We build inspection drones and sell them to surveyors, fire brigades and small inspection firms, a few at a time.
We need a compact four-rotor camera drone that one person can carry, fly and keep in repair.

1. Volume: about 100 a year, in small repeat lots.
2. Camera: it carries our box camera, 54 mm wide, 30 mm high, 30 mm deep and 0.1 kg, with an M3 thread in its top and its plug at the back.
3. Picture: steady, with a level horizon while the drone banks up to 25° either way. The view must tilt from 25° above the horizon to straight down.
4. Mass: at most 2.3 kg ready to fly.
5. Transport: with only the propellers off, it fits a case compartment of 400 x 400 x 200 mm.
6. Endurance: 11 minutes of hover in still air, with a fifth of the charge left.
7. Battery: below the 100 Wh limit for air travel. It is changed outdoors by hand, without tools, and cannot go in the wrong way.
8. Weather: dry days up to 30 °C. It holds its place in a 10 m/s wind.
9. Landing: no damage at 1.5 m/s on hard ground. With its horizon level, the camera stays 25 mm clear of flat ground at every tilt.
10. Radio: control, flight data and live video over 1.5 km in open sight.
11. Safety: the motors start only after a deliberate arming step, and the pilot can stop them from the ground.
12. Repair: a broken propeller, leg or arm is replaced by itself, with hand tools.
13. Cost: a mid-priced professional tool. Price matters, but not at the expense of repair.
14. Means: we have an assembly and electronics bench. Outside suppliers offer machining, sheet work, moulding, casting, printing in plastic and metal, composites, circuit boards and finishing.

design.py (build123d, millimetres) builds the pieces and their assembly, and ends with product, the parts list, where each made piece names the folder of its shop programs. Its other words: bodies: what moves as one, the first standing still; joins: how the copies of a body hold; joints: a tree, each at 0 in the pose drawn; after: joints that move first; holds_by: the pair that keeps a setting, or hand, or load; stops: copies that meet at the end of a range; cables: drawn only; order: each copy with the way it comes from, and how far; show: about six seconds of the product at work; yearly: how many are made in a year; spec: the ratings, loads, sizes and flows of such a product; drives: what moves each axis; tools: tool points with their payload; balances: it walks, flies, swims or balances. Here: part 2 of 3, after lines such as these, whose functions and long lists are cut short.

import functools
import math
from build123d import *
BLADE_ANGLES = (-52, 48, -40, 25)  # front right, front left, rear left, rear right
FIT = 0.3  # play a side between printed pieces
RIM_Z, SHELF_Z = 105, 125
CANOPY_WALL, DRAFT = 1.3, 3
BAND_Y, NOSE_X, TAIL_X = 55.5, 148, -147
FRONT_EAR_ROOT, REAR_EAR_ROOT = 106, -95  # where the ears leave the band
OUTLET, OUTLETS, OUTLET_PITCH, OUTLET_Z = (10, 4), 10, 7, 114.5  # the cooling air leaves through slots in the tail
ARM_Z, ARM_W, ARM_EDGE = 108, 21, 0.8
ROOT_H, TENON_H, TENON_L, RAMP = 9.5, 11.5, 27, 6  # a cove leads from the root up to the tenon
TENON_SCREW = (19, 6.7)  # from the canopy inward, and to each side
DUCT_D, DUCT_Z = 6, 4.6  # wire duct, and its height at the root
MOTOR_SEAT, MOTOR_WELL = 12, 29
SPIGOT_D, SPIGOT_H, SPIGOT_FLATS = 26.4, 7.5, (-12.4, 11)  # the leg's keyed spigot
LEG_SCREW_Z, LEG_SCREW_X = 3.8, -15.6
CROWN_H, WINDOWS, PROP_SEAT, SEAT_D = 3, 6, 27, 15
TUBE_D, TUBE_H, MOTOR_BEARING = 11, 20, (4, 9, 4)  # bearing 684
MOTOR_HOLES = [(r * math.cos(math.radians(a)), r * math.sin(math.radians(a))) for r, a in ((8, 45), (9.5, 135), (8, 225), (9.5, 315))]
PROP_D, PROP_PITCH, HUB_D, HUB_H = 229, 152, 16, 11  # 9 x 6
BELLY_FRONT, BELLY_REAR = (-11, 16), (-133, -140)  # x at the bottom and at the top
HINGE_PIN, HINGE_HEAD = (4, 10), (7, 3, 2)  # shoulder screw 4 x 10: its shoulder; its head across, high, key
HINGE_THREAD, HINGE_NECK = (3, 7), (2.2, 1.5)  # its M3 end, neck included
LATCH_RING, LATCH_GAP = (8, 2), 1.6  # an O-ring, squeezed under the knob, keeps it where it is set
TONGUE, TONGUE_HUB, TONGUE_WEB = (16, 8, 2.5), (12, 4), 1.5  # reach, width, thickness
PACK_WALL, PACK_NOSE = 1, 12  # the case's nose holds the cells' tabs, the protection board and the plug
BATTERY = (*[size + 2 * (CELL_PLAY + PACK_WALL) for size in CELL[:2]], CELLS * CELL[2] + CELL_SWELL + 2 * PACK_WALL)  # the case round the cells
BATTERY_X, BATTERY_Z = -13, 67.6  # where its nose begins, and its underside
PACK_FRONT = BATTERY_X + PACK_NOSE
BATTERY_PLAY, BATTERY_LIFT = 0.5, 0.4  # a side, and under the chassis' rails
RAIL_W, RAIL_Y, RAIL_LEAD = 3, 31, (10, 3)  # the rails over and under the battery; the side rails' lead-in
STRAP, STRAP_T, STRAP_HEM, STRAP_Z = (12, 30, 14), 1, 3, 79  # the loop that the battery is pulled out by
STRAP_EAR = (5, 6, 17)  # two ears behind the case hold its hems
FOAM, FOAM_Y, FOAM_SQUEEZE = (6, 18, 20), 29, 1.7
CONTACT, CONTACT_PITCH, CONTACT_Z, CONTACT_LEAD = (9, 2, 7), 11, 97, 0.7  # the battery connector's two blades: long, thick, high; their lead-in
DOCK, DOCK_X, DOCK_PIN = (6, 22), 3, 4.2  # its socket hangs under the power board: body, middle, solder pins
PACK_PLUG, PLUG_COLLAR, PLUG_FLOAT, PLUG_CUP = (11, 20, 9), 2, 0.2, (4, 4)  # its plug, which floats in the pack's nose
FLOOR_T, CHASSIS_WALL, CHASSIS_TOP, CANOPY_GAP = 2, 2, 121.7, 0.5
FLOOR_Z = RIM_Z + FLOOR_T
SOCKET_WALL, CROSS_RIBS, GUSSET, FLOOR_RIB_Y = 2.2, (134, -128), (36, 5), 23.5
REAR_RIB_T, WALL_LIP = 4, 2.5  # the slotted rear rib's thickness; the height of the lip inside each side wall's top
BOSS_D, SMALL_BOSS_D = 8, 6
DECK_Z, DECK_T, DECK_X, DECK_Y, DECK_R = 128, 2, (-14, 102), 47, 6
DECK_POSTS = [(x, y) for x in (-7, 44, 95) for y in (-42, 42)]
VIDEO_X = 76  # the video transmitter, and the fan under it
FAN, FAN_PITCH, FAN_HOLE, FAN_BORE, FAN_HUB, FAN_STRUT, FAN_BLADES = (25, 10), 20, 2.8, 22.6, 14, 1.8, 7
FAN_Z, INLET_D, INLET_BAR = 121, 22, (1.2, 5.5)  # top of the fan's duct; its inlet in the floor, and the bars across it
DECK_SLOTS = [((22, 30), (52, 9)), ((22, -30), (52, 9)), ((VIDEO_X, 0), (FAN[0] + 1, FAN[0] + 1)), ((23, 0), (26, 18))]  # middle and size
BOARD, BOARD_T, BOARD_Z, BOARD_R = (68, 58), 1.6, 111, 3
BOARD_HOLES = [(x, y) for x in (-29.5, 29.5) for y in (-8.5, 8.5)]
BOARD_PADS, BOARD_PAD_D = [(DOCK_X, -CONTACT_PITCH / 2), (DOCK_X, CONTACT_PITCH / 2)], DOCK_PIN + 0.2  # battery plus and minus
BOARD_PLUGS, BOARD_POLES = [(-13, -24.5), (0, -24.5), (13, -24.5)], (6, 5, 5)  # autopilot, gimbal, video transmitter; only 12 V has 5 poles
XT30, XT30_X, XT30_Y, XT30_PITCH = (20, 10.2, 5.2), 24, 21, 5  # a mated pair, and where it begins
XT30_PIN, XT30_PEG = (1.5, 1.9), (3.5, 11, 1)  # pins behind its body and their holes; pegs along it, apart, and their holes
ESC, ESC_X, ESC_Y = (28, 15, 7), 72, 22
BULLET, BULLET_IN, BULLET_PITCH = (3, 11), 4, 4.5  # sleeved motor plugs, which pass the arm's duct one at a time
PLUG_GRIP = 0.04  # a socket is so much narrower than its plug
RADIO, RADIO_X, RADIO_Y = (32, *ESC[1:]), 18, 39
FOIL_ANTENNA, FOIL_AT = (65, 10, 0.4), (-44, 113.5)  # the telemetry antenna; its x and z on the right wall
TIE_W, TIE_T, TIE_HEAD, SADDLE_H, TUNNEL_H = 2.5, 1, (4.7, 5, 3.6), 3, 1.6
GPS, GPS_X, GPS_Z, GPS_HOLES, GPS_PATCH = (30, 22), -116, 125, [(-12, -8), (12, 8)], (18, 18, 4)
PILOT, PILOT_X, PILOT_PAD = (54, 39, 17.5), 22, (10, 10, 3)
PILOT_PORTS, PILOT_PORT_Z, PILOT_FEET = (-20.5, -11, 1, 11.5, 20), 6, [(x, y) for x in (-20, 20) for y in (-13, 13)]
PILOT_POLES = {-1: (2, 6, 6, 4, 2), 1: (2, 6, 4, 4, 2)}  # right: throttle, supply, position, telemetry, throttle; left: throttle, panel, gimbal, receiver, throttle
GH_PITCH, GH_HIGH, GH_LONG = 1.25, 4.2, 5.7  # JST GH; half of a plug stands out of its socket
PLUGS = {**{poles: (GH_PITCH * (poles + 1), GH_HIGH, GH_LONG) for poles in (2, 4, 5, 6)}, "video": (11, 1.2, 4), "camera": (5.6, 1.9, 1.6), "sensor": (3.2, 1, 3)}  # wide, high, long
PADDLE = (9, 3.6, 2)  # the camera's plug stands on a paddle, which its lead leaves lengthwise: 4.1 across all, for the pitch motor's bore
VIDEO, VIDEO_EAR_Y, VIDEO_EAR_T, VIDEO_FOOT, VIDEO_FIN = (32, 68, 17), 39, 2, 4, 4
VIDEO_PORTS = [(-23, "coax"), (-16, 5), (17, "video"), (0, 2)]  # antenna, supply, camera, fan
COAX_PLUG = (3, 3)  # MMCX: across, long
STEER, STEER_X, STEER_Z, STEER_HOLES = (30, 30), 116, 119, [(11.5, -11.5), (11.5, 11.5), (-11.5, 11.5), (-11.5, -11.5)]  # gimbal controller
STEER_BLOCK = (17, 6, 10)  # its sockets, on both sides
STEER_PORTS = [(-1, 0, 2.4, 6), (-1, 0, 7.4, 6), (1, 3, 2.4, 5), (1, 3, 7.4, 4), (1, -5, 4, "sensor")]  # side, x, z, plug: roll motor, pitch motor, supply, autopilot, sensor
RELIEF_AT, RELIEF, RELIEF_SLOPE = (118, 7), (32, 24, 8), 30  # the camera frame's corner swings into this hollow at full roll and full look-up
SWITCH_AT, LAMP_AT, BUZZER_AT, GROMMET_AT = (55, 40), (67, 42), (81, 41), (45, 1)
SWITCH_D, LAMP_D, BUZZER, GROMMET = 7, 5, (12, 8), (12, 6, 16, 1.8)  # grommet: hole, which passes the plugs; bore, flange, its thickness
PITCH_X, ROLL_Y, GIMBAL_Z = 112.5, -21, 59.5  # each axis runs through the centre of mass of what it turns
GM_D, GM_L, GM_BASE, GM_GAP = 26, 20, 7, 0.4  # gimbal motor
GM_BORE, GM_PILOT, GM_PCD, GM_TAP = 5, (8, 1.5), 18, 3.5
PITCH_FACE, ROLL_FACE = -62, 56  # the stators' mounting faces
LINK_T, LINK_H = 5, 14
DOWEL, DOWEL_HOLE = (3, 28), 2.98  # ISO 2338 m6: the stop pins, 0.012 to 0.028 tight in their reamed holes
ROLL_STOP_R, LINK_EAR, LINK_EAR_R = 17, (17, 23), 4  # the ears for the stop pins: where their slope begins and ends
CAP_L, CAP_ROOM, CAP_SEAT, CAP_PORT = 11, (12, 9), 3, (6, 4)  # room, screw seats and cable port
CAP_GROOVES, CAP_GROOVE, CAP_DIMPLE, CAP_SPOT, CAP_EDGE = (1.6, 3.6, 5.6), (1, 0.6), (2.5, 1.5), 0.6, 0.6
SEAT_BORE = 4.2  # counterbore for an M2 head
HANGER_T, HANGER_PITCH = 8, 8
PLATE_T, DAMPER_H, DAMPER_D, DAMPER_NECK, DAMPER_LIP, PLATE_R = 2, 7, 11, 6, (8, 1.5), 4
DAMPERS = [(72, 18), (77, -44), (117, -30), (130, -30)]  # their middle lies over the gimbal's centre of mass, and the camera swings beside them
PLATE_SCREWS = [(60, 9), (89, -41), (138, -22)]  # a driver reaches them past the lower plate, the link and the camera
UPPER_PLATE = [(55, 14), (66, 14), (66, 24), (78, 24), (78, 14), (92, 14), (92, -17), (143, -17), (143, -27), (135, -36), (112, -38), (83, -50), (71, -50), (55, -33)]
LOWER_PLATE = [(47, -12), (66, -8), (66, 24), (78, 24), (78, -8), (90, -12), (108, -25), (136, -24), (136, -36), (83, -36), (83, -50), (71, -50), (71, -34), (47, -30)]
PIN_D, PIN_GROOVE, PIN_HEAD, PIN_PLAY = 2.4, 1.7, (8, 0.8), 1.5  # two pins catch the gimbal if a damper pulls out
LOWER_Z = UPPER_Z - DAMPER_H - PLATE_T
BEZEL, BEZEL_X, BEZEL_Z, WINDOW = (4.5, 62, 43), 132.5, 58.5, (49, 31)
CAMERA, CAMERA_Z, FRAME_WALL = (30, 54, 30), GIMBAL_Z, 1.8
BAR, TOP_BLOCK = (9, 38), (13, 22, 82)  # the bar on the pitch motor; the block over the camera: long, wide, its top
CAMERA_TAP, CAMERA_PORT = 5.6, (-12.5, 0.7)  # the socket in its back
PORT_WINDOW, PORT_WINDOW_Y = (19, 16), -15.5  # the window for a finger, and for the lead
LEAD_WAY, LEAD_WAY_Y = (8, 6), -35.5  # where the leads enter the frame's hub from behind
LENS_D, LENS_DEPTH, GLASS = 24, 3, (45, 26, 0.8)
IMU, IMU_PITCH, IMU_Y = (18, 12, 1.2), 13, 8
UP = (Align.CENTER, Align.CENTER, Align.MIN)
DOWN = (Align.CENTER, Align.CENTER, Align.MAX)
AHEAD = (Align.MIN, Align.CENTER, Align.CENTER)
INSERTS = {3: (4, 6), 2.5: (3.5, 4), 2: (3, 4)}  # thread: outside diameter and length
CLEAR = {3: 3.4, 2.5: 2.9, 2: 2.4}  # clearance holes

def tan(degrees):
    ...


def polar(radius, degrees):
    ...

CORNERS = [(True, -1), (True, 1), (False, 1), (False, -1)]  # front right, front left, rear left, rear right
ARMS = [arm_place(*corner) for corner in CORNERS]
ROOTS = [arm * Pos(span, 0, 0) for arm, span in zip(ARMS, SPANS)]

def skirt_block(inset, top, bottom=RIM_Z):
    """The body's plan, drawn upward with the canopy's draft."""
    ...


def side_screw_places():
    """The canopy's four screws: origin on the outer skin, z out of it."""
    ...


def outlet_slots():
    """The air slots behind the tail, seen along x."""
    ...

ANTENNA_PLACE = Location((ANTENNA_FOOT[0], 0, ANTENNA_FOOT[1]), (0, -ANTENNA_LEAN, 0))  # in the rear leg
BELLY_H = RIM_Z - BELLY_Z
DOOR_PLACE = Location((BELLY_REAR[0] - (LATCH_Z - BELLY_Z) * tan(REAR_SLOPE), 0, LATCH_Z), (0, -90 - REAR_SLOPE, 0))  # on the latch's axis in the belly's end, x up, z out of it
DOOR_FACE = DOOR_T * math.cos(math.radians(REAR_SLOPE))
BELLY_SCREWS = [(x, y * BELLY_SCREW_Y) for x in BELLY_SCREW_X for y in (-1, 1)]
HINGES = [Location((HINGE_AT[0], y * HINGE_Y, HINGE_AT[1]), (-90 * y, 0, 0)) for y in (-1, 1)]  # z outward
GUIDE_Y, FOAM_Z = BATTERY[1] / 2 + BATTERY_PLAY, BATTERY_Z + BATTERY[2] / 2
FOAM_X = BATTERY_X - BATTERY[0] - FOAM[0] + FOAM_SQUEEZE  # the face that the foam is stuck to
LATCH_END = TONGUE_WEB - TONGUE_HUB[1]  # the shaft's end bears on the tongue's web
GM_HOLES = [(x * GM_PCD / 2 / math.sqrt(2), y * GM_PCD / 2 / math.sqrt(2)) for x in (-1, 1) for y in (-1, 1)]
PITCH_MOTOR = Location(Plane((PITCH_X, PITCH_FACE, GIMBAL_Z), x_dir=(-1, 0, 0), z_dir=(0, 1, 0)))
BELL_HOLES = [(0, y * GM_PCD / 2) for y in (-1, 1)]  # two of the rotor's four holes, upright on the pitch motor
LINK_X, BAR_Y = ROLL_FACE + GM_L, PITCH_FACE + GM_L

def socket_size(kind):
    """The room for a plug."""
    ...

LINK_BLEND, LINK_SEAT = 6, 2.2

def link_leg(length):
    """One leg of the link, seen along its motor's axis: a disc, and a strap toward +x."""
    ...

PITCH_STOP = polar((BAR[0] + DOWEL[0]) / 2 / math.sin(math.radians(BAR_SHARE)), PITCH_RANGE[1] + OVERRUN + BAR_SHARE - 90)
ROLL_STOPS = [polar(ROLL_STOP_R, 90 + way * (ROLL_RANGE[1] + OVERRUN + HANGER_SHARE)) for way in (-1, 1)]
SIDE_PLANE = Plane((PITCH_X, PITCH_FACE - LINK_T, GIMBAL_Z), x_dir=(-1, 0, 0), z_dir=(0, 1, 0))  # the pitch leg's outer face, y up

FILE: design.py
CROSS_PLANE = Plane((LINK_X + LINK_T, ROLL_Y, GIMBAL_Z), x_dir=(0, -1, 0), z_dir=(-1, 0, 0))  # the roll leg's inner face, y up
SIDE_L, CROSS_L, FAR_EAR = PITCH_X - LINK_X, ROLL_Y - PITCH_FACE + LINK_T, -ROLL_STOPS[0][0] - LINK_EAR_R


def eared_leg(length, far_ear):
    """A leg of the link with an ear over its strap, and maybe a second one on the disc's far side."""
    r, foot = GM_D / 2, (LINK_EAR[1], LINK_H / 2)
    corners = [(LINK_EAR[0], r), (FAR_EAR, r), (FAR_EAR, 2)] if far_ear else [(LINK_EAR[0], r)]
    far = [polar(r, math.degrees(math.atan2(2, FAR_EAR) + math.acos(r / math.hypot(2, FAR_EAR))))] if far_ear else [(0, r)]
    plain = link_leg(length)
    with BuildSketch() as leg:
        add(plain)
        Polygon((0, 0), (foot[0], 0), foot, *corners, *far, align=None)
        near = lambda points: [v for v in leg.vertices() if any(math.dist((v.X, v.Y), p) < 0.01 for p in points)]
        fillet(near(corners), LINK_EAR_R)
        fillet(near([foot]), LINK_BLEND)
    return leg.sketch


def make_roll_link():
    side, cross = eared_leg(SIDE_L, False), eared_leg(CROSS_L, True)
    with BuildPart() as link:
        extrude(SIDE_PLANE * side, amount=LINK_T, dir=SIDE_PLANE.z_dir)
        extrude(CROSS_PLANE * cross, amount=LINK_T, dir=CROSS_PLANE.z_dir)
        with Locations(SIDE_PLANE, CROSS_PLANE):
            Cylinder(GM_PILOT[0] / 2, LINK_T, align=UP, mode=Mode.SUBTRACT)
        with Locations(SIDE_PLANE), Locations(*GM_HOLES):
            Cylinder(CLEAR[2] / 2, LINK_T, align=UP, mode=Mode.SUBTRACT)
        with Locations(CROSS_PLANE.location * Rot(180, 0, 0)), PolarLocations(GM_PCD / 2, 4):
            CounterBoreHole(CLEAR[2] / 2, SEAT_BORE / 2, LINK_SEAT, LINK_T)
        with Locations(SIDE_PLANE.location * Pos(*PITCH_STOP), *[CROSS_PLANE.location * Pos(*stop) for stop in ROLL_STOPS]):
            Cylinder(DOWEL_HOLE / 2, LINK_T, align=UP, mode=Mode.SUBTRACT)
    return link.part


def make_pitch_cap():
    with BuildPart() as cap:
        Cylinder(GM_D / 2, CAP_L, align=UP)
        chamfer(cap.edges().group_by(Axis.Z)[-1], CAP_EDGE)
        with BuildSketch(Plane.XZ):
            with Locations(*[(GM_D / 2, CAP_L - z) for z in CAP_GROOVES]):
                Rectangle(2 * CAP_GROOVE[1], CAP_GROOVE[0])
        revolve(axis=Axis.Z, mode=Mode.SUBTRACT)
        Cylinder(CAP_ROOM[0] / 2, CAP_ROOM[1], align=UP, mode=Mode.SUBTRACT)  # room for the leads' bend
        with Locations((0, 0, CAP_L)):
            with Locations(*GM_HOLES):
                CounterBoreHole(CLEAR[2] / 2, SEAT_BORE / 2, CAP_SEAT, CAP_L)
            with PolarLocations(GM_PCD / 2, 4):
                Hole(CAP_DIMPLE[0] / 2, CAP_DIMPLE[1])
            Hole(CAP_DIMPLE[0] / 2, CAP_SPOT)
        with Locations(Location((0, 0, CAP_PORT[1]), (0, 90, 0))):
            Cylinder(CAP_PORT[0] / 2, GM_D, align=UP, mode=Mode.SUBTRACT)
    return cap.part


HANGER_H, HANGER_TAP = LOWER_Z - GIMBAL_Z, (6, 8.5)  # thread and drilled depth


def make_gimbal_hanger():
    """Origin on the roll axis in the motor's face, z toward the motor, x upward."""
    outline = link_leg(HANGER_H)
    with BuildPart() as hanger:
        extrude(outline, amount=-HANGER_T)
        Cylinder(GM_PILOT[0] / 2, HANGER_T, align=DOWN, mode=Mode.SUBTRACT)
        with Locations(Location((0, 0, -HANGER_T), (180, 0, 0))), Locations(*GM_HOLES):
            CounterBoreHole(CLEAR[2] / 2, SEAT_BORE / 2, CAP_SEAT, HANGER_T)
        with Locations(*[Location((HANGER_H, y * HANGER_PITCH / 2, -HANGER_T / 2), (0, 90, 0)) for y in (-1, 1)]):
            Cylinder(2.5 / 2, HANGER_TAP[0], align=DOWN, mode=Mode.SUBTRACT)
            Cylinder(2.05 / 2, HANGER_TAP[1], align=DOWN, mode=Mode.SUBTRACT)
    return hanger.part


CAMERA_X = BEZEL_X - BEZEL[0]  # the camera's front
FRAME_BACK = CAMERA_X - CAMERA[0] - FIT - FRAME_WALL
TOP_SCREW = (CAMERA_X - 5.5, 1, TOP_BLOCK[2] - 2.6)
IMU_HOLES = [(IMU_Y + y * IMU_PITCH / 2, GIMBAL_Z) for y in (-1, 1)]
IMU_BOSS = 3.5
BAR_SEAT = BAR_Y + 5  # where the heads of the two motor screws bear


def make_camera_frame():
    long, wide, high = CAMERA
    with BuildPart() as frame:
        with BuildSketch(Plane.YZ.offset(CAMERA_X)):
            with Locations((0, BEZEL_Z)):
                RectangleRounded(*BEZEL[1:], 2)
        extrude(amount=BEZEL[0])
        fillet(frame.faces().sort_by(Axis.X)[-1].edges(), 1)
        with BuildSketch(Plane.YZ.offset(CAMERA_X)):  # sleeve
            with Locations((0, CAMERA_Z)):
                RectangleRounded(wide + 2 * (FIT + FRAME_WALL), high + 2 * (FIT + FRAME_WALL), 1.5)
        extrude(amount=FRAME_BACK - CAMERA_X)
        with BuildSketch(Plane.XY.offset(CAMERA_Z)):  # block for the camera's screw
            with Locations((BEZEL_X - 1.2 - TOP_BLOCK[0] / 2, TOP_SCREW[1])):
                RectangleRounded(*TOP_BLOCK[:2], 1.5)
        extrude(amount=TOP_BLOCK[2] - CAMERA_Z)
        with Locations((PITCH_X, BAR_Y, GIMBAL_Z)):
            Box(BAR[0], -BAR_Y - wide / 2, BAR[1], align=(Align.CENTER, Align.MIN, Align.CENTER))
            Cylinder(GM_PILOT[0] / 2 + 3, -BAR_Y - wide / 2, rotation=(-90, 0, 0), align=UP)
        with Locations(*[Location((FRAME_BACK, y, z), (0, -90, 0)) for y, z in IMU_HOLES]):
            Cylinder(SMALL_BOSS_D / 2, IMU_BOSS, align=UP)
            with Locations((0, 0, IMU_BOSS)):
                Cylinder(INSERTS[2][0] / 2, INSERTS[2][1] + 3, align=DOWN, mode=Mode.SUBTRACT)
        with Locations((CAMERA_X, -wide / 2 - FIT, CAMERA_Z - high / 2 - FIT)):  # the camera slides in from the left
            Box(long + FIT, wide + 10, high + FIT, align=(Align.MAX, Align.MIN, Align.MIN), mode=Mode.SUBTRACT)
        with BuildSketch(Plane.YZ.offset(CAMERA_X)):
            with Locations((0, CAMERA_Z)):
                RectangleRounded(*WINDOW, 0.8)
        extrude(amount=BEZEL[0], mode=Mode.SUBTRACT)
        with Locations(TOP_SCREW):
            Cylinder(3.2, 5, align=UP, mode=Mode.SUBTRACT)
            Cylinder(CLEAR[3] / 2, 8, align=DOWN, mode=Mode.SUBTRACT)
        with Locations(PITCH_MOTOR * Pos(0, 0, GM_L)):
            Cylinder(GM_PILOT[0] / 2 + FIT, -BAR_Y - wide / 2, align=UP, mode=Mode.SUBTRACT)
            with Locations(*BELL_HOLES):
                Cylinder(CLEAR[2] / 2, BAR_SEAT - BAR_Y, align=UP, mode=Mode.SUBTRACT)
                with Locations((0, 0, BAR_SEAT - BAR_Y)):
                    Cylinder(2.2, -BAR_SEAT - wide / 2 + 1, align=UP, mode=Mode.SUBTRACT)
        with Locations((PITCH_X, LEAD_WAY_Y, GIMBAL_Z)):  # way for the camera's and the sensor's leads
            Box(BAR[0], *LEAD_WAY, align=(Align.MAX, Align.CENTER, Align.CENTER), mode=Mode.SUBTRACT)
        with BuildSketch(Plane.YZ.offset(FRAME_BACK)):  # the camera is plugged in from behind
            with Locations((PORT_WINDOW_Y, CAMERA_Z)):
                RectangleRounded(*PORT_WINDOW, 3)
        extrude(amount=FRAME_WALL, mode=Mode.SUBTRACT)
    return frame.part


CAMERA_SOCKET = Location(Plane((-CAMERA[0], *CAMERA_PORT), x_dir=(0, -1, 0), z_dir=(-1, 0, 0)))


def make_camera():
    """Origin in the middle of its front, x forward."""
    with BuildPart() as camera:
        Box(*CAMERA, align=(Align.MAX, Align.CENTER, Align.CENTER))
        fillet(camera.edges().filter_by(Axis.X), 2)
        with BuildSketch(Plane.YZ):
            RectangleRounded(*GLASS[:2], 1)
        extrude(amount=-LENS_DEPTH, mode=Mode.SUBTRACT)
        with Locations((TOP_SCREW[0] - CAMERA_X, TOP_SCREW[1], CAMERA[2] / 2)):
            Cylinder(3 / 2, CAMERA_TAP + 0.5, align=DOWN, mode=Mode.SUBTRACT)
        with Locations(CAMERA_SOCKET):
            Box(*socket_size("camera"), mode=Mode.SUBTRACT)  # 20 micro-coaxial cores: 5 V and video
    return camera.part


def make_camera_lens():
    r, top = LENS_D / 2, LENS_DEPTH - GLASS[2] - 0.2
    with BuildPart() as lens:
        with BuildSketch(Plane.XZ):
            with BuildLine():
                Polyline((0, top - 0.2), (0, 0), (r, 0), (r, top), (r - 1.5, top), (r - 2, 1), (r - 4.5, 1), (r - 5, top - 0.3), (r - 6.2, top - 0.3), (r - 7, 0.6))
                RadiusArc((r - 7, 0.6), (0, top - 0.2), -r)
            make_face()
        revolve(axis=Axis.Z)
    return lens.part


def make_camera_glass():
    with BuildPart() as glass:
        with BuildSketch():
            RectangleRounded(*GLASS[:2], 1)
        extrude(amount=-GLASS[2])
    return glass.part


HANGER_SCREWS = [(ROLL_FACE - HANGER_T / 2, ROLL_Y + y * HANGER_PITCH / 2) for y in (-1, 1)]


def make_upper_plate():
    with BuildPart() as plate:
        with BuildSketch() as outline:
            Polygon(*UPPER_PLATE, align=None)
            fillet(outline.vertices(), PLATE_R)
            with Locations(*DAMPERS):
                Circle(DAMPER_NECK / 2, mode=Mode.SUBTRACT)
            with Locations(*PLATE_SCREWS):
                Circle(CLEAR[3] / 2, mode=Mode.SUBTRACT)
            with Locations((VIDEO_X, 0)):  # under the fan's inlet
                RectangleRounded(INLET_D, INLET_D, 8, mode=Mode.SUBTRACT)
            with Locations((ESC_X, -ESC_Y)):  # under the speed controller's air slots
                RectangleRounded(ESC[0] - 6, ESC[1] - 2, 2.4, mode=Mode.SUBTRACT)
        extrude(amount=PLATE_T, dir=(0, 0, 1))
    return plate.part


def make_lower_plate():
    with BuildPart() as plate:
        with BuildSketch() as outline:
            Polygon(*LOWER_PLATE, align=None)
            fillet(outline.vertices(), PLATE_R)
            with Locations(*DAMPERS):
                Circle(DAMPER_NECK / 2, mode=Mode.SUBTRACT)
            with Locations(*HANGER_SCREWS):
                Circle(CLEAR[2.5] / 2, mode=Mode.SUBTRACT)
        extrude(amount=PLATE_T, dir=(0, 0, 1))
    return plate.part


def make_damper():
    neck, lip, half = DAMPER_NECK / 2, DAMPER_LIP[0] / 2, DAMPER_H / 2
    with BuildPart() as damper:
        with BuildSketch(Plane.XZ):
            with BuildLine():
                end = [(lip, half), (neck, half), (neck, half + PLATE_T), (lip - 0.3, half + PLATE_T), (neck, half + PLATE_T + DAMPER_LIP[1]), (neck - 1.2, half + PLATE_T + DAMPER_LIP[1])]
                Polyline(*end, *[(r, -z) for r, z in end[::-1]])
                ThreePointArc((lip, -half), (DAMPER_D / 2, 0), (lip, half))
            make_face()
        revolve(axis=Axis.Z)
    return damper.part


PIN_GRIP = DAMPER_H + 2 * (PLATE_T + DAMPER_LIP[1]) + PIN_PLAY


def make_safety_pin():
    """Origin under its head."""
    r, groove, (head, thick) = PIN_D / 2, PIN_GROOVE / 2, PIN_HEAD
    with BuildPart() as pin:
        with BuildSketch(Plane.XZ):
            Polygon((0, thick), (head / 2, thick), (head / 2, 0), (r, 0), (r, -PIN_GRIP), (groove, -PIN_GRIP), (groove, -PIN_GRIP - thick), (r, -PIN_GRIP - thick), (groove / 2, -PIN_GRIP - 3), (0, -PIN_GRIP - 3), align=None)
        revolve(axis=Axis.Z)
    return pin.part


def make_pin_lock():
    with BuildPart() as lock:
        with BuildSketch():
            Circle(PIN_HEAD[0] / 2)
            Circle(PIN_GROOVE / 2, mode=Mode.SUBTRACT)
            with PolarLocations(0, 2, angular_range=180):
                SlotOverall(PIN_HEAD[0] - 2, 0.4, mode=Mode.SUBTRACT)
        extrude(amount=-PIN_HEAD[1])
    return lock.part


def make_link_tie():
    """Round the link's strap and the two leads outside it; origin in the middle of the strap's outer face, y inward."""
    leads = CAP_PORT[1] + 1
    with BuildPart() as tie:
        with BuildSketch(Plane.YZ):
            inside = Polygon((LINK_T, -LINK_H / 2), (LINK_T, LINK_H / 2), (0, LINK_H / 2), (-leads, 2), (-leads, -2), (0, -LINK_H / 2), align=None, mode=Mode.PRIVATE)
            add(offset(inside, TIE_T, mode=Mode.PRIVATE))
            add(inside, mode=Mode.SUBTRACT)
        extrude(amount=TIE_W / 2, both=True)
        with Locations((0, LINK_T / 2, LINK_H / 2)):
            Box(*TIE_HEAD, align=UP)
    return tie.part


def make_lead_tie():
    """Round the gimbal's leads above the grommet, which it can't pass."""
    bundle = GROMMET[1] - 0.8
    with BuildPart() as tie:
        Cylinder(bundle / 2 + TIE_T, TIE_W, align=UP)
        with Locations((-bundle / 2, 0)):
            Box(*TIE_HEAD[::-1], align=(Align.MAX, Align.CENTER, Align.MIN))
        Cylinder(bundle / 2, TIE_W, align=UP, mode=Mode.SUBTRACT)
    return tie.part


def make_cable_bush():
    """Lines the link's bore behind the pitch motor; its flange lies in the cap."""
    with BuildPart() as bush:
        Cylinder(GM_PILOT[0] / 2 - 0.05, LINK_T - GM_PILOT[1], align=UP)
        Cylinder(GM_PILOT[0] / 2 + 1, 0.8, align=DOWN)
        Cylinder(GM_BORE / 2, 2 * LINK_T, mode=Mode.SUBTRACT)
    return bush.part


def make_port_bush():
    return ring(CAP_PORT[0] - 1, CAP_PORT[0] - 0.1, CAP_ROOM[0] / 2 - 1, GM_D / 2)


SENSOR_SOCKET = Location(Plane((-2.5, 3, IMU[2] + 1.3), x_dir=(0, -1, 0), z_dir=(-1, 0, 0)))


def make_gimbal_sensor():
    with BuildPart() as sensor:
        Box(*IMU, align=UP)
        with Locations((0, 0, IMU[2])):
            Box(3, 3, 1, align=(Align.CENTER, Align.MAX, Align.MIN))
        with Locations(SENSOR_SOCKET):
            Box(PLUGS["sensor"][0] + 1.2, 2.6, 4, align=DOWN)
            Box(*socket_size("sensor"), mode=Mode.SUBTRACT)  # JST XSR
        with GridLocations(IMU_PITCH, 0, 2, 1):
            Cylinder(CLEAR[2] / 2, IMU[2], align=UP, mode=Mode.SUBTRACT)
    return sensor.part


# ------------------------------------------------------------------ chassis and deck
SADDLE_Z = FLOOR_Z + SADDLE_H
ESCS = [Location((ESC_X if front else -ESC_X, side * ESC_Y, SADDLE_Z), (0, 0, 0 if front else 180)) for front, side in CORNERS]  # +x toward the arm
RADIOS = [Pos(RADIO_X, side * RADIO_Y, SADDLE_Z) for side in (1, -1)]  # control receiver, telemetry radio
FAN_SCREWS = [(VIDEO_X + way * FAN_PITCH / 2, way * FAN_PITCH / 2) for way in (-1, 1)]
GPS_SCREWS = [(GPS_X + x, y) for x, y in GPS_HOLES]
STEER_SCREWS = [(STEER_X + x, y) for x, y in STEER_HOLES]
TENON_SCREWS = [root * Pos(TENON_SCREW[0], y * TENON_SCREW[1]) for root in ROOTS for y in (-1, 1)]

def make_chassis():
    inset, socket_w = CANOPY_WALL + CANOPY_GAP, ARM_W + 2 * FIT
    outside, room, side_screws = skirt_block(inset, CHASSIS_TOP), skirt_block(inset + CHASSIS_WALL, CHASSIS_TOP + 1, FLOOR_Z), side_screw_places()
    outlets, rail_z = outlet_slots(), BATTERY_Z + BATTERY[2] + BATTERY_LIFT
    with BuildPart() as chassis:
        add(outside)
        add(room, mode=Mode.SUBTRACT)
        extrude(outlets, amount=10, dir=(1, 0, 0), mode=Mode.SUBTRACT)
        with Locations(*[root * Pos(0, 0, RIM_Z - ARM_Z) for root in ROOTS]):  # arm sockets
            Box(TENON_L + SOCKET_WALL, socket_w + 2 * SOCKET_WALL, CHASSIS_TOP - RIM_Z, align=(Align.MIN, Align.CENTER, Align.MIN))
        for x, thick in zip(CROSS_RIBS, (SOCKET_WALL, REAR_RIB_T)):  # ribs from socket to socket
            with Locations((x, 0, FLOOR_Z)):
                Box(thick, 2 * DECK_Y, CHASSIS_TOP - FLOOR_Z - 1, align=UP)
        with BuildSketch(Plane.YZ.offset(CROSS_RIBS[1])):  # the air passes the rear one
            with Locations((0, OUTLET_Z)), GridLocations(42, 0, 2, 1):
                SlotOverall(18, 7)
        extrude(amount=REAR_RIB_T / 2, both=True, mode=Mode.SUBTRACT)
        with Locations(*[(x, side * (BAND_Y - inset), FLOOR_Z) for x in (FRONT_EAR_ROOT + 2, REAR_EAR_ROOT - 2) for side in (-1, 1)]):  # the side walls run on into the sockets
            Box(GUSSET[0], 2 * GUSSET[1], CHASSIS_TOP - FLOOR_Z, align=UP)
        with Locations(*[((FRONT_EAR_ROOT + REAR_EAR_ROOT) / 2, side * (BAND_Y - inset), CHASSIS_TOP) for side in (-1, 1)]):  # a lip stiffens each side wall's top, from gusset to gusset
            Box(FRONT_EAR_ROOT - REAR_EAR_ROOT, 2 * GUSSET[1], WALL_LIP, align=DOWN)
        with Locations(*[(x, y + math.copysign(BOSS_D, y), FLOOR_Z) for x, y in DECK_POSTS]):  # webs from the deck's posts to the walls
            Box(2 * CHASSIS_WALL, 2 * BOSS_D, CHASSIS_TOP - FLOOR_Z, align=UP)
        add(outside, mode=Mode.INTERSECT)
        with Locations(*ROOTS):
            with Locations((TENON_L, 0, 0)):
                Box(TENON_L + 5, socket_w, TENON_H + FIT, align=(Align.MAX, Align.CENTER, Align.MIN), mode=Mode.SUBTRACT)
            with Locations((TENON_L, 0, 0.6)):  # window for the wires
                Box(3 * SOCKET_WALL, 2 * DUCT_D, DUCT_D + 2.5, align=UP, mode=Mode.SUBTRACT)
        with Locations(*[place * Pos(0, 0, -CANOPY_WALL) for place in side_screws]):
            Cylinder(BOSS_D / 2 - 0.5, INSERTS[2.5][1] + 3, align=DOWN)
            Cylinder(INSERTS[2.5][0] / 2, INSERTS[2.5][1] + 1.5, align=DOWN, mode=Mode.SUBTRACT)
        with BuildSketch(Plane.XY.offset(FLOOR_Z)):
            with Locations(RELIEF_AT):
                Rectangle(RELIEF[0] + CHASSIS_WALL, RELIEF[1] + CHASSIS_WALL)
        extrude(amount=RELIEF[2], taper=RELIEF_SLOPE)
        with Locations((VIDEO_X, 0, FLOOR_Z)):  # the fan's duct
            Cylinder(FAN[0] / 2, FAN_Z - FLOOR_Z, align=UP)
        for places, thread, top in ((DECK_POSTS, 3, DECK_Z), (BOARD_HOLES, 2.5, BOARD_Z), (FAN_SCREWS, 2.5, FAN_Z), (GPS_SCREWS, 2, GPS_Z), (STEER_SCREWS, 2, STEER_Z)):  # posts with inserts
            with Locations(*[(x, y, top) for x, y in places]):
                Cylinder((BOSS_D if thread > 2 else SMALL_BOSS_D) / 2, top - FLOOR_Z, align=DOWN)
                Cylinder(INSERTS[thread][0] / 2, INSERTS[thread][1] + 1, align=DOWN, mode=Mode.SUBTRACT)
        with BuildSketch(Plane.XY.offset(RIM_Z)):
            with Locations(RELIEF_AT):
                Rectangle(*RELIEF[:2])
        extrude(amount=RELIEF[2], taper=RELIEF_SLOPE, mode=Mode.SUBTRACT)
        with Locations(*[(x, y, RIM_Z) for x, y in PLATE_SCREWS]):  # bosses with inserts from below
            Cylinder(BOSS_D / 2, INSERTS[3][1] + 1, align=UP)
            Cylinder(INSERTS[3][0] / 2, INSERTS[3][1] + 1, align=UP, mode=Mode.SUBTRACT)
        with Locations((VIDEO_X, 0, FLOOR_Z)):
            Cylinder(INLET_D / 2, FAN_Z - FLOOR_Z, align=UP, mode=Mode.SUBTRACT)
        with BuildSketch(Plane.XY.offset(RIM_Z)):  # the inlet, barred against fingers and grass
            with Locations((VIDEO_X, 0)):
                Circle(INLET_D / 2)
                with GridLocations(0, INLET_BAR[1], 1, 3):
                    Rectangle(INLET_D, INLET_BAR[0], mode=Mode.SUBTRACT)
        extrude(amount=FLOOR_T, mode=Mode.SUBTRACT)
        with Locations(*[(0, y * FLOOR_RIB_Y, FLOOR_Z) for y in (-1, 1)]):  # ribs beside the battery socket's window
            Box(BOARD[0] - 12, RAIL_W, SADDLE_H - 0.5, align=UP)
        with BuildSketch(*[Plane.XZ.offset(y * RAIL_Y) for y in (-1, 1)]):  # rails that hold the battery down
            Polygon((BELLY_REAR[0], RIM_Z), (BELLY_REAR[0] + RAIL_LEAD[0], rail_z), (BATTERY_X, rail_z), (BATTERY_X, RIM_Z), align=None)
        extrude(amount=RAIL_W / 2, both=True)
        with Locations(DOOR_PLACE * Pos(TONGUE[0], -TONGUE[1] / 2 - 1, TONGUE[2] - TONGUE_HUB[1] + FIT / 2)):  # slot for the door's latch
            Box(TONGUE[0] - 4, TONGUE[0] + 2, TONGUE[2] + 1, align=(Align.CENTER, Align.MIN, Align.MAX), mode=Mode.SUBTRACT)
        with Locations(*ESCS, *RADIOS):  # saddles, each with a tunnel for its tie
            Box(3 * TIE_W + 1, ESC[1], SADDLE_H, align=DOWN)
            with GridLocations(ESC[0] - 3, 0, 2, 1):
                Box(2, ESC[1], SADDLE_H, align=DOWN)
            with Locations((0, 0, -SADDLE_H)):
                Box(TIE_W + 1, ESC[1], TUNNEL_H, align=UP, mode=Mode.SUBTRACT)
        with Locations(*[(x, y, RIM_Z) for x, y in DAMPERS]):  # room for the heads of the dampers and their pins
            Cylinder(DAMPER_LIP[0] / 2 + 0.5, DAMPER_LIP[1] + PIN_HEAD[1] + FIT, align=UP, mode=Mode.SUBTRACT)
        with Locations((*BUZZER_AT, FLOOR_Z)):
            Cylinder(BUZZER[0] / 2 + 1.7, 3, align=UP)
            Cylinder(BUZZER[0] / 2 + FIT, 3, align=UP, mode=Mode.SUBTRACT)
        with BuildSketch(Plane.XY.offset(RIM_Z)):  # all that goes through the floor
            with Locations(*BELLY_SCREWS, *[(p.position.X, p.position.Y) for p in TENON_SCREWS]):
                Circle(CLEAR[3] / 2)
            for place, d in ((SWITCH_AT, SWITCH_D + 2 * FIT), (LAMP_AT, LAMP_D + FIT), (BUZZER_AT, 3), (GROMMET_AT, GROMMET[0])):
                with Locations(place):
                    Circle(d / 2)
            with Locations((DOCK_X - CONTACT[0] / 2, 0)):  # the battery socket comes through here, with the power board
                RectangleRounded(DOCK[0] + CONTACT[0] + 2, DOCK[1] + 2, 1)
            with Locations(*[(p.position.X, p.position.Y) for p in ESCS]), GridLocations(ESC[0] / 2 + 1.5, 0, 2, 1):  # air for the speed controllers
                SlotOverall(ESC[1] - 3, 4, rotation=90)
            with Locations((34, 0), (-46, 0)), GridLocations(0, 36, 1, 2):
                SlotOverall(16, 5, rotation=90)
            with Locations((-76, 0)):
                RectangleRounded(56, 16, 4)
        extrude(amount=ARM_Z - RIM_Z, mode=Mode.SUBTRACT)
    return chassis.part


VIDEO_SCREWS = [(VIDEO_X, y * VIDEO_EAR_Y) for y in (-1, 1)]


def make_deck():
    with BuildPart() as deck:
        with BuildSketch():
            with Locations((sum(DECK_X) / 2, 0)):
                RectangleRounded(DECK_X[1] - DECK_X[0], 2 * DECK_Y, DECK_R)
            for middle, size in DECK_SLOTS:
                with Locations(middle):
                    RectangleRounded(*size, 2.4, mode=Mode.SUBTRACT)
            with Locations(*DECK_POSTS, *VIDEO_SCREWS):
                Circle(CLEAR[3] / 2, mode=Mode.SUBTRACT)
        extrude(amount=DECK_T)
    return deck.part


def make_power_board():
    with BuildPart() as board:
        with BuildSketch():
            RectangleRounded(*BOARD, BOARD_R)
            with Locations(*BOARD_HOLES):
                Circle(2.7 / 2, mode=Mode.SUBTRACT)
            with Locations(*BOARD_PADS):
                Circle(BOARD_PAD_D / 2, mode=Mode.SUBTRACT)
            for x, pitch, d in ((XT30_X - XT30_PIN[0], XT30_PITCH, XT30_PIN[1]), (XT30_X + XT30_PEG[0], *XT30_PEG[1:])):  # XT30PW sockets
                with GridLocations(2 * x, 2 * XT30_Y, 2, 2), GridLocations(0, pitch, 1, 2):
                    Circle(d / 2, mode=Mode.SUBTRACT)
        extrude(amount=BOARD_T)
    return board.part


def make_battery_pad():
    with BuildPart() as pad:
        with BuildSketch():
            RectangleRounded(*FOAM[1:], 2)
        extrude(amount=FOAM[0])
    return pad.part


# ------------------------------------------------------------------ bought electrics
def make_battery():
    """Origin under the middle of the cells' front. The nose follows the belly's slope; the halves of the case trap the plug by its collar, and the loop by its hems."""
    (long, wide, high), play = BATTERY, 2 * PLUG_FLOAT
    chin, strap = PACK_NOSE * BELLY_H / (BELLY_FRONT[1] - BELLY_FRONT[0]), Pos(-long, 0, STRAP_Z - BATTERY_Z) * make_battery_strap()
    with BuildPart() as pack:
        with BuildSketch(Plane.XZ):
            Polygon((-long, 0), (0, 0), (PACK_NOSE, chin), (PACK_NOSE, high), (-long, high), align=None)
        extrude(amount=wide / 2, both=True)
        fillet(pack.edges(), 2 * PACK_WALL)
        with Locations((-long, 0, STRAP_Z - BATTERY_Z)), GridLocations(0, STRAP[1] - STRAP_T, 1, 2):
            Box(*STRAP_EAR, align=(Align.MAX, Align.CENTER, Align.CENTER))
        add(strap, mode=Mode.SUBTRACT)
        with Locations((PACK_NOSE - PACK_PLUG[0], 0, CONTACT_Z - BATTERY_Z)):
            Box(PACK_PLUG[0], PACK_PLUG[1] + play, PACK_PLUG[2] + play, align=AHEAD, mode=Mode.SUBTRACT)
            Box(PLUG_COLLAR, PACK_PLUG[1] + 2 * PLUG_COLLAR + play, PACK_PLUG[2] + play, align=AHEAD, mode=Mode.SUBTRACT)
            with Locations((PLUG_CUP[0], 0, -PACK_PLUG[2] / 2)):  # its cups, and their leads to the protection board
                Box(PLUG_CUP[0] + 1, CONTACT_PITCH + PLUG_CUP[0] + 1, PLUG_CUP[1] + 2, align=DOWN, mode=Mode.SUBTRACT)
    return pack.part


def make_battery_strap():
    """Origin on the pack's rear face."""
    hem, bend = -STRAP_EAR[0] / 2, STRAP[0] - STRAP_EAR[0]
    with BuildPart() as strap:
        with BuildSketch():
            RectangleRounded(2 * STRAP[0], STRAP[1], bend)
            RectangleRounded(2 * (STRAP[0] - STRAP_T), STRAP[1] - 2 * STRAP_T, bend - STRAP_T, mode=Mode.SUBTRACT)
            with Locations((hem, 0)):
                Rectangle(2 * STRAP[0], STRAP[1], align=(Align.MAX, Align.CENTER), mode=Mode.INTERSECT)
            with Locations((hem, 0)), GridLocations(0, STRAP[1] - STRAP_T, 1, 2):
                Circle(STRAP_HEM / 2)
        extrude(amount=STRAP[2] / 2, both=True)
    return strap.part


def make_battery_plug():
    """Origin in its back, x forward. The live contacts lie sunk in two slots, which leave the blades room up and down."""
    long, thick, high = CONTACT
    with BuildPart() as plug:
        Box(*PACK_PLUG, align=AHEAD)
        Box(PLUG_COLLAR, PACK_PLUG[1] + 2 * PLUG_COLLAR, PACK_PLUG[2], align=AHEAD)
        with Locations((PLUG_CUP[0], 0, -PACK_PLUG[2] / 2)), GridLocations(0, CONTACT_PITCH, 1, 2):
            Cylinder(PLUG_CUP[0] / 2, PLUG_CUP[1], align=DOWN)  # solder cups
        with Locations((PACK_PLUG[0] - long, 0, 0)), GridLocations(0, CONTACT_PITCH, 1, 2):
            Box(long, thick + 0.02, high + 2 * BATTERY_PLAY, align=AHEAD, mode=Mode.SUBTRACT)
        chamfer(plug.faces().sort_by(Axis.X)[-1].edges().filter_by(Axis.Z), CONTACT_LEAD)
    return plug.part


def make_battery_socket():
    """Origin in the board's underside, between its two pins; the blades point aft."""
    drop = BOARD_Z - CONTACT_Z
    with BuildPart() as socket:
        Box(*DOCK, drop + CONTACT[2] / 2 + 0.5, align=DOWN)
        chamfer(socket.edges().filter_by(Axis.Y).group_by(Axis.Z)[0].sort_by(Axis.X)[-1], DOCK[0] / 3)
        with GridLocations(0, CONTACT_PITCH, 1, 2):
            Cylinder(DOCK_PIN / 2, BOARD_T + 1, align=UP)
            with Locations((-DOCK[0] / 2 - CONTACT[0], 0, -drop)):
                Box(*CONTACT, align=AHEAD)
        chamfer(socket.edges().group_by(Axis.X)[0], CONTACT_LEAD)
    return socket.part


BULLET_SOCKETS = [Location((ESC[0] / 2 - BULLET_IN, -phase * BULLET_PITCH, ESC[2] / 2), (0, 90, 0)) for phase in (-1, 0, 1)]


def make_speed_controller():
    with BuildPart() as esc:
        Box(*ESC, align=UP)
        fillet(esc.edges().filter_by(Axis.X), 1)
        with Locations(*BULLET_SOCKETS):
            Cylinder((BULLET[0] - PLUG_GRIP) / 2, BULLET_IN, align=UP, mode=Mode.SUBTRACT)
    return esc.part


def make_phase_plug():
    with BuildPart() as plug:
        Cylinder(BULLET[0] / 2, BULLET[1], align=UP)
        chamfer(plug.edges().filter_by(GeomType.CIRCLE), 0.4)
    return plug.part


def make_power_plug():
    with BuildPart() as plug:
        Box(*XT30, align=(Align.MIN, Align.CENTER, Align.MIN))
        chamfer(plug.edges().filter_by(Axis.X).group_by(Axis.Y)[0], 1.2)
        with Locations((XT30[0] * 0.55, 0, XT30[2])):  # where plug and socket part
            Box(0.4, XT30[1], 1, mode=Mode.SUBTRACT)
        with Locations((-XT30_PIN[0], 0, XT30[2] / 2)), GridLocations(0, XT30_PITCH, 1, 2):  # pins, bent down through the board
            Box(2 * XT30_PIN[0] + 0.4, XT30_PIN[1], XT30_PIN[1] / 2, align=UP)
            Cylinder(XT30_PIN[1] / 2 - 0.1, XT30[2] / 2 + BOARD_T + 0.5, align=DOWN)
    return plug.part


def board_plug(poles):
    """A JST GH socket that stands on the board, with its plug."""
    with BuildPart() as plug:
        Box(PLUGS[poles][0] + 2, GH_HIGH, GH_LONG, align=UP)
        with Locations((0, GH_HIGH / 2, GH_LONG)):  # latch
            Box(4, 1.4, 3, align=DOWN)
    return plug.part


def lead_plug(kind):
    """Origin in the face of the case that it is plugged into, z out of it."""
    wide, high, long = PLUGS[kind]
    with BuildPart() as plug:
        Box(wide, high, long)
        with Locations((0, high / 2, long / 2)):  # key and latch
            Box(2.5, 1, long / 2 - 1, align=DOWN)
    return plug.part


def make_camera_plug():
    """Origin in the camera's back, z out of it; the lead leaves along +x."""
    with BuildPart() as plug:
        Box(*PADDLE, align=UP)
        chamfer(plug.faces().sort_by(Axis.X)[0].edges(), 0.5)  # this end goes first
        Box(*PLUGS["camera"])
    return plug.part


def make_coax_plug():
    with BuildPart() as plug:
        Cylinder(COAX_PLUG[0] / 2, COAX_PLUG[1])
        chamfer(plug.edges().filter_by(GeomType.CIRCLE), 0.3)
    return plug.part


RADIO_SOCKET = Pos(3 - RADIO[0] / 2, 0, RADIO[2])


def radio(can):
    with BuildPart() as module:
        Box(*RADIO, align=UP)
        fillet(module.edges().filter_by(Axis.X), 1)
        with Locations((RADIO[0] / 4 + 1, 0, RADIO[2])):  # the sleeve steps down beside the shield
            Box(can, RADIO[1] - 4, 1, mode=Mode.SUBTRACT)
        with Locations(RADIO_SOCKET):
            Cylinder((COAX_PLUG[0] - PLUG_GRIP) / 2, COAX_PLUG[1], mode=Mode.SUBTRACT)
    return module.part


def make_receiver():
    return radio(6)


def make_telemetry_radio():
    return radio(9)


def make_telemetry_antenna():
    with BuildPart() as foil:
        Box(*FOIL_ANTENNA, align=UP)
        Box(4, 4, 2, align=UP)  # where its lead is soldered on
    return foil.part


def make_cable_tie():
    """Origin on the saddle; it runs through the tunnel and over what lies there."""
    high = ESC[2] + SADDLE_H - TUNNEL_H
    with BuildPart() as tie:
        with BuildSketch(Plane.YZ):
            with Locations((0, ESC[2] - high / 2)):
                RectangleRounded(ESC[1] + 2 * TIE_T, high + 2 * TIE_T, TIE_T + 0.2)
                Rectangle(ESC[1], high, mode=Mode.SUBTRACT)
        extrude(amount=TIE_W / 2, both=True)
        with Locations((0, 0, ESC[2])):
            Box(*TIE_HEAD, align=UP)
    return tie.part


PILOT_SOCKETS = {side: [Location(Plane((x, side * PILOT[1] / 2, PILOT_PORT_Z), x_dir=(-side, 0, 0), z_dir=(0, side, 0))) for x in PILOT_PORTS] for side in PILOT_POLES}


def make_autopilot():
    with BuildPart() as case:
        Box(*PILOT, align=UP)
        fillet(case.edges().filter_by(Axis.Z), 3)
        chamfer(case.faces().sort_by(Axis.Z)[-1].edges(), 1.5)
        for side in PILOT_POLES:
            for place, poles in zip(PILOT_SOCKETS[side], PILOT_POLES[side]):
                with Locations(place):
                    Box(*socket_size(poles), mode=Mode.SUBTRACT)  # JST GH
    return case.part


def make_autopilot_pad():
    with BuildPart() as pad:
        Box(*PILOT_PAD, align=UP)
    return pad.part


VIDEO_SOCKETS = [Location(Plane((VIDEO[0] / 2, y, VIDEO_FOOT + (VIDEO_FIN + VIDEO[2]) / 2), x_dir=(0, 1, 0), z_dir=(1, 0, 0))) for y, _ in VIDEO_PORTS]


def make_video_transmitter():
    """It stands on two feet, with its fins down over the fan."""
    with BuildPart() as case:
        Box(*VIDEO[:2], VIDEO_FOOT + VIDEO[2], align=UP)
        fillet(case.edges().filter_by(Axis.Z), 2)
        with BuildSketch():
            SlotCenterToCenter(2 * VIDEO_EAR_Y, BOSS_D, rotation=90)
            with GridLocations(0, 2 * VIDEO_EAR_Y, 1, 2):
                Circle(CLEAR[3] / 2, mode=Mode.SUBTRACT)
        extrude(amount=VIDEO_EAR_T)
        Box(VIDEO[0], VIDEO[1] - 6, VIDEO_FOOT, align=UP, mode=Mode.SUBTRACT)
        with Locations((0, 0, VIDEO_FOOT)), GridLocations(0, 4, 1, 15):  # cooling fins
            Box(VIDEO[0], 2.4, VIDEO_FIN, align=UP, mode=Mode.SUBTRACT)
        with Locations(VIDEO_SOCKETS[0]):
            Cylinder((COAX_PLUG[0] - PLUG_GRIP) / 2, COAX_PLUG[1], mode=Mode.SUBTRACT)
        for place, (_, kind) in zip(VIDEO_SOCKETS[1:], VIDEO_PORTS[1:]):
            with Locations(place):
                Box(*socket_size(kind), mode=Mode.SUBTRACT)
    return case.part


def make_fan_frame():
    """Origin in its inlet face; it blows toward +z."""
    with BuildPart() as frame:
        with BuildSketch():
            RectangleRounded(FAN[0], FAN[0], 2)
            Circle(FAN_BORE / 2, mode=Mode.SUBTRACT)
            with GridLocations(FAN_PITCH, FAN_PITCH, 2, 2):
                Circle(FAN_HOLE / 2, mode=Mode.SUBTRACT)
        extrude(amount=FAN[1])
        with BuildSketch(Plane.XY.offset(FAN[1])):  # the motor's base on three struts
            Circle(FAN_HUB / 2)
            with PolarLocations(0, 3):
                Rectangle(FAN_BORE / 2 + 0.5, 3, align=(Align.MIN, Align.CENTER))
        extrude(amount=-FAN_STRUT)
    return frame.part


def make_fan_rotor():
    high, tip = FAN[1] - FAN_STRUT - 1, FAN_BORE / 2 - 0.8
    with BuildPart() as rotor:
        with Locations((0, 0, 0.6 + high / 2)):
            Cylinder(FAN_HUB / 2, high)
            with PolarLocations((FAN_HUB / 2 - 1 + tip) / 2, FAN_BLADES):
                Box(tip - FAN_HUB / 2 + 1, 0.7, high - 0.6, rotation=(45, 0, 0))
    return rotor.part


GPS_BLOCK = (12, 14, 5)
GPS_SOCKET = Location(Plane((GPS_BLOCK[0] / 2, 0, -GPS_BLOCK[2] / 2), x_dir=(0, -1, 0), z_dir=(1, 0, 0)))


def make_satellite_receiver():
    with BuildPart() as module:
        with BuildSketch():
            RectangleRounded(*GPS, 3)
            with Locations(*GPS_HOLES):
                Circle(CLEAR[2] / 2, mode=Mode.SUBTRACT)
        extrude(amount=BOARD_T)
        with Locations((0, 0, BOARD_T)):
            Box(*GPS_PATCH, align=UP)  # ceramic patch
        Box(*GPS_BLOCK, align=DOWN)  # receiver, compass and socket
        with Locations(GPS_SOCKET):
            Box(*socket_size(6), mode=Mode.SUBTRACT)
    return module.part


STEER_SOCKETS = [Location(Plane((x, side * STEER[1] / 2, BOARD_T + z), x_dir=(-side, 0, 0), z_dir=(0, side, 0))) for side, x, z, _ in STEER_PORTS]


def make_gimbal_controller():
    with BuildPart() as module:
        with BuildSketch():
            RectangleRounded(*STEER, 3)
            with Locations(*STEER_HOLES):
                Circle(CLEAR[2] / 2, mode=Mode.SUBTRACT)
        extrude(amount=BOARD_T)
        with Locations((0, 0, BOARD_T)):
            with GridLocations(0, STEER[1] - STEER_BLOCK[1], 1, 2):
                Box(*STEER_BLOCK, align=UP)
            Box(8, 8, 1.2, align=UP)
            with Locations((9, 0, 0)), GridLocations(0, 8, 1, 2):  # the two motor drivers
                Box(5, 5, 1, align=UP)
        for place, (*_, kind) in zip(STEER_SOCKETS, STEER_PORTS):
            with Locations(place):
                Box(*socket_size(kind), mode=Mode.SUBTRACT)
    return module.part


SWITCH_BODY, SWITCH_NECK = (9.5, 8), 5


def make_arming_switch():
    """Origin on the floor's inner face; the button points down."""
    with BuildPart() as switch:
        Cylinder(SWITCH_BODY[0] / 2, SWITCH_BODY[1], align=UP)
        Cylinder(SWITCH_D / 2, SWITCH_NECK, align=DOWN)
        Cylinder(2, SWITCH_NECK + 3, align=DOWN)
        chamfer(switch.faces().sort_by(Axis.Z)[0].edges(), 0.5)
    return switch.part


def make_switch_nut():
    with BuildPart() as nut:
        with BuildSketch():
            RegularPolygon(5, 6, major_radius=False)
            Circle(SWITCH_D / 2, mode=Mode.SUBTRACT)
        extrude(amount=-2)
    return nut.part


def make_lamp():
    with BuildPart() as lamp:
        Cylinder(LAMP_D / 2, 8.6, align=UP)
        fillet(lamp.faces().sort_by(Axis.Z)[-1].edges(), LAMP_D / 2 - 0.05)
        Cylinder(2.9, 1, align=UP)
        Box(3, 0.5, 4, align=DOWN)
    return lamp.part


def make_buzzer():
    with BuildPart() as buzzer:
        Cylinder(BUZZER[0] / 2, BUZZER[1], align=UP)
        Cylinder(1, 2, align=UP, mode=Mode.SUBTRACT)
    return buzzer.part


def make_grommet():
    hole, bore, flange, lip = GROMMET
    with BuildPart() as grommet:
        with Locations((0, 0, lip / 2), (0, 0, -FLOOR_T - lip / 2)):
            Cylinder(flange / 2, lip)
        fillet(grommet.edges(), 0.4 * lip)
        Cylinder(hole / 2, FLOOR_T, align=DOWN)
        Cylinder(bore / 2, 4 * FLOOR_T, mode=Mode.SUBTRACT)
        Box(0.2, flange, 4 * FLOOR_T, align=(Align.CENTER, Align.MIN, Align.CENTER), mode=Mode.SUBTRACT)  # slit: it goes round the finished leads
    return grommet.part


# ------------------------------------------------------------------ standard parts
CAP_HEADS = {2: (3.8, 2, 1.5), 2.5: (4.5, 2.5, 2), 3: (5.5, 3, 2.5)}  # ISO 4762: head across, high, key
BUTTON_HEADS = {2.5: (4.7, 1.4, 1.5), 3: (5.7, 1.65, 2)}  # ISO 7380


def screw(d, length, button):
    across, high, key = (BUTTON_HEADS if button else CAP_HEADS)[d]
    with BuildPart() as part:
        with BuildSketch(Plane.XZ):
            with BuildLine():
                rim, top = ((across / 2, 0.15 * high), (0.7 * key, high)) if button else ((across / 2, 0.9 * high), (across / 2 - 0.1 * high, high))
                Polyline(top, (0, high), (0, -length), (0.38 * d, -length), (d / 2, 0.12 * d - length), (d / 2, 0), (across / 2, 0), rim)
                RadiusArc(rim, top, -0.6 * across)
            make_face()
        revolve(axis=Axis.Z)
        with BuildSketch(Plane.XY.offset(high)):
            RegularPolygon(key / 2, 6, major_radius=False)
        extrude(amount=-0.55 * high, mode=Mode.SUBTRACT)
    return part.part


def ring(bore, outside, z0, z1):
    with BuildPart() as part:
        with BuildSketch(Plane.XY.offset(z0)):
            Circle(outside / 2)
            Circle(bore / 2, mode=Mode.SUBTRACT)
        extrude(amount=z1 - z0)
    return part.part


def insert(d):
    return ring(d, INSERTS[d][0], -INSERTS[d][1], 0)


def make_lock_nut():
    with BuildPart() as nut:
        with BuildSketch():
            RegularPolygon(5.5 / 2, 6, major_radius=False)
        extrude(amount=2.4)
        Cylinder(2.5, 4, align=UP)
        Cylinder(3 / 2, 4, align=UP, mode=Mode.SUBTRACT)
    return nut.part


def make_hinge_pin():
    """A shoulder screw; origin where its shoulder seats on the insert."""
    (d, length), (across, high, key) = HINGE_PIN, HINGE_HEAD
    with BuildPart() as pin:
        with Locations((0, 0, length)):
            Cylinder(across / 2, high, align=UP)
        Cylinder(d / 2, length, align=UP)
        Cylinder(HINGE_NECK[0] / 2, HINGE_NECK[1], align=DOWN)
        with Locations((0, 0, -HINGE_NECK[1])):
            Cylinder(HINGE_THREAD[0] / 2, HINGE_THREAD[1] - HINGE_NECK[1], align=DOWN)
        ends = pin.edges().group_by(Axis.Z)
        chamfer(ends[0] + ends[-1], 0.3)
        with BuildSketch(Plane.XY.offset(length + high)):
            RegularPolygon(key / 2, 6, major_radius=False)
        extrude(amount=-high / 2, mode=Mode.SUBTRACT)
    return pin.part


def make_dowel():
    with BuildPart() as pin:
        Cylinder(DOWEL[0] / 2, DOWEL[1], align=UP)
        chamfer(pin.edges().filter_by(GeomType.CIRCLE), 0.3)
    return pin.part


# ------------------------------------------------------------------ where every copy stands
PLACES, PLACE_OF = {}, {}


def copies(piece, *places):
    """Stands copies of a piece at these places, and gives their names."""
    start = len(PLACES.setdefault(piece, []))
    PLACES[piece] += places
    names = [f"{piece}-{start + k + 1}" for k in range(len(places))]
    PLACE_OF.update(zip(names, places))
    return names


def at_height(points, z, over=False):
    """Places at these points of the plan; over: upside down."""
    return [Location((x, y, z), (180 * over, 0, 0)) for x, y in points]


OVER = Rot(180, 0, 0)
MOTORS = [arm_frame * Pos(0, 0, MOTOR_SEAT) for arm_frame in ARMS]
ROTORS = [Location(motor.position, (0, 0, angle)) for motor, angle in zip(MOTORS, BLADE_ANGLES)]
LEGS = [arm_frame * Pos(0, 0, -ARM_Z) for arm_frame in ARMS]
DECK_TOP, BOARD_TOP = DECK_Z + DECK_T, BOARD_Z + BOARD_T
LENS_PLACE = Location(Plane((CAMERA_X, 0, CAMERA_Z), x_dir=(0, 1, 0), z_dir=(1, 0, 0)))
CAP_PLACE = PITCH_MOTOR * OVER * Pos(0, 0, LINK_T)
SENSOR_PLACE = Location(Plane((FRAME_BACK - IMU_BOSS, IMU_Y, GIMBAL_Z), x_dir=(0, 1, 0), z_dir=(-1, 0, 0)))
SENSOR_SCREWS = [SENSOR_PLACE * Pos(x * IMU_PITCH / 2, 0) for x in (-1, 1)]
POWER_PLUGS = [Location((math.copysign(XT30_X, esc.position.X), math.copysign(XT30_Y, esc.position.Y), BOARD_TOP), esc.orientation) for esc in ESCS]
FOIL_PLACE = Location((FOIL_AT[0], CANOPY_WALL + CANOPY_GAP + CHASSIS_WALL + (FOIL_AT[1] - RIM_Z) * tan(DRAFT) - BAND_Y, FOIL_AT[1]), (-90 - DRAFT, 0, 0))
PLUG_NAMES = {**{poles: f"Lead plug {poles}-pole" for poles in (2, 4, 5, 6)}, "video": "Video plug", "camera": "Camera plug", "sensor": "Sensor plug", "coax": "Coax plug"}
PLUGGED = {}  # each plug, and the copy that it is plugged into


def facing_forward(x, y, z):
    """A place whose z points forward."""
    return Location(Plane((x, y, z), x_dir=(0, 1, 0), z_dir=(1, 0, 0)))


def plug(kind, into, socket):
    """Stands a plug in a socket of that copy, and gives its name."""
    name = copies(PLUG_NAMES[kind], PLACE_OF[into] * socket)[0]
    PLUGGED[name] = into
    return name


for whole in ("Chassis", "Canopy", "Belly", "Battery door", "Roll link", "Camera frame"):
    copies(whole, Pos())
arms = copies("Front arm", *ARMS[:2]) + copies("Rear arm", *ARMS[2:])
legs = copies("Right front leg", LEGS[0]) + copies("Left front leg", LEGS[1]) + copies("Rear leg", *LEGS[2:])
antennas = copies("Control antenna", LEGS[2] * ANTENNA_PLACE) + copies("Video antenna", LEGS[3] * ANTENNA_PLACE)
bases, stators = copies("Motor base", *MOTORS), copies("Motor stator", *MOTORS)
bearings = [copies("Motor bearing", motor, motor * Pos(0, 0, TUBE_H - MOTOR_BEARING[2])) for motor in MOTORS]
# A clockwise rotor has a left-hand thread, so that every propeller's drag tightens its nut
HANDS = ["" if k % 2 else " left-hand" for k in range(4)]
bells, cans = [copies("Motor bell" + hand, rotor)[0] for hand, rotor in zip(HANDS, ROTORS)], copies("Motor can", *ROTORS)
props = [copies("Propeller CCW" if k % 2 else "Propeller CW", rotor * Pos(0, 0, PROP_SEAT))[0] for k, rotor in enumerate(ROTORS)]
nuts = [copies("Bullet nut" + hand, rotor * Pos(0, 0, PROP_SEAT + HUB_H))[0] for hand, rotor in zip(HANDS, ROTORS)]
washers = [copies("Washer M3", *[frame * Pos(x, y, SPIGOT_H) * OVER for x, y in MOTOR_HOLES]) for frame in ARMS]
motor_screws = [copies("Cap screw M3x8", *[frame * Pos(x, y, SPIGOT_H - 0.5) * OVER for x, y in MOTOR_HOLES]) for frame in ARMS]
arm_inserts = [copies("Insert M3", *[place * OVER for place in TENON_SCREWS[2 * k:2 * k + 2]]) for k in range(4)]
arm_screws = copies("Button screw M3x8", *[place * Pos(0, 0, RIM_Z - ARM_Z) * OVER for place in TENON_SCREWS])
leg_inserts = copies("Insert M2.5", *[frame * Location((SPIGOT_FLATS[1], 0, LEG_SCREW_Z), (0, 90, 0)) for frame in ARMS])
leg_screws = copies("Cap screw M2.5x30", *[frame * Location((LEG_SCREW_X, 0, LEG_SCREW_Z), (0, -90, 0)) for frame in ARMS])
side_inserts = copies("Insert M2.5", *[place * Pos(0, 0, -CANOPY_WALL) for place in side_screw_places()])
side_screws = copies("Button screw M2.5x6", *side_screw_places())
top_inserts = copies("Insert M3", *at_height(DECK_POSTS, DECK_Z)) + copies("Insert M2.5", *at_height(BOARD_HOLES, BOARD_Z), *at_height(FAN_SCREWS, FAN_Z))
top_inserts += copies("Insert M2", *at_height(GPS_SCREWS, GPS_Z), *at_height(STEER_SCREWS, STEER_Z))
under_inserts = copies("Insert M3", *at_height(PLATE_SCREWS, RIM_Z, True))
belly_inserts = copies("Insert M3", *at_height(BELLY_SCREWS, RIM_Z))
belly_screws = copies("Button screw M3x8", *at_height(BELLY_SCREWS, FLOOR_Z))
hinge_inserts, hinge_pins = copies("Insert M3", *HINGES), copies("Hinge pin", *HINGES)
latch = copies("Latch knob", DOOR_PLACE) + copies("Latch tongue", DOOR_PLACE)
latch_insert, latch_screw = copies("Insert M2.5", DOOR_PLACE * Pos(0, 0, LATCH_END) * OVER)[0], copies("Button screw M2.5x6", DOOR_PLACE * Pos(0, 0, -TONGUE_HUB[1]) * OVER)[0]
copies("Latch ring", DOOR_PLACE * Pos(0, 0, DOOR_FACE + LATCH_GAP / 2))
pack = copies("Battery", Pos(BATTERY_X, 0, BATTERY_Z)) + copies("Battery plug", Pos(PACK_FRONT - PACK_PLUG[0], 0, CONTACT_Z)) + copies("Battery strap", Pos(BATTERY_X - BATTERY[0], 0, STRAP_Z))
foam_pads = copies("Battery pad", *[facing_forward(FOAM_X, y * FOAM_Y, FOAM_Z) for y in (-1, 1)])
copies("Battery socket", Pos(DOCK_X, 0, BOARD_Z))
copies("Power board", Pos(0, 0, BOARD_Z))

power_plugs, signal_plugs = copies("Power plug", *POWER_PLUGS), copies("Signal plug", *at_height(BOARD_PLUGS[:1], BOARD_TOP)) + copies("Supply plug", *at_height(BOARD_PLUGS[1:], BOARD_TOP))
board_screws = copies("Button screw M2.5x6", *at_height(BOARD_HOLES, BOARD_TOP))
escs, phase_plugs = copies("Speed controller", *ESCS), [copies("Phase plug", *[esc * socket for socket in BULLET_SOCKETS]) for esc in ESCS]
radios = copies("Receiver", RADIOS[0]) + copies("Telemetry radio", RADIOS[1])
ties = copies("Cable tie", *ESCS, *RADIOS)
copies("Telemetry antenna", FOIL_PLACE)
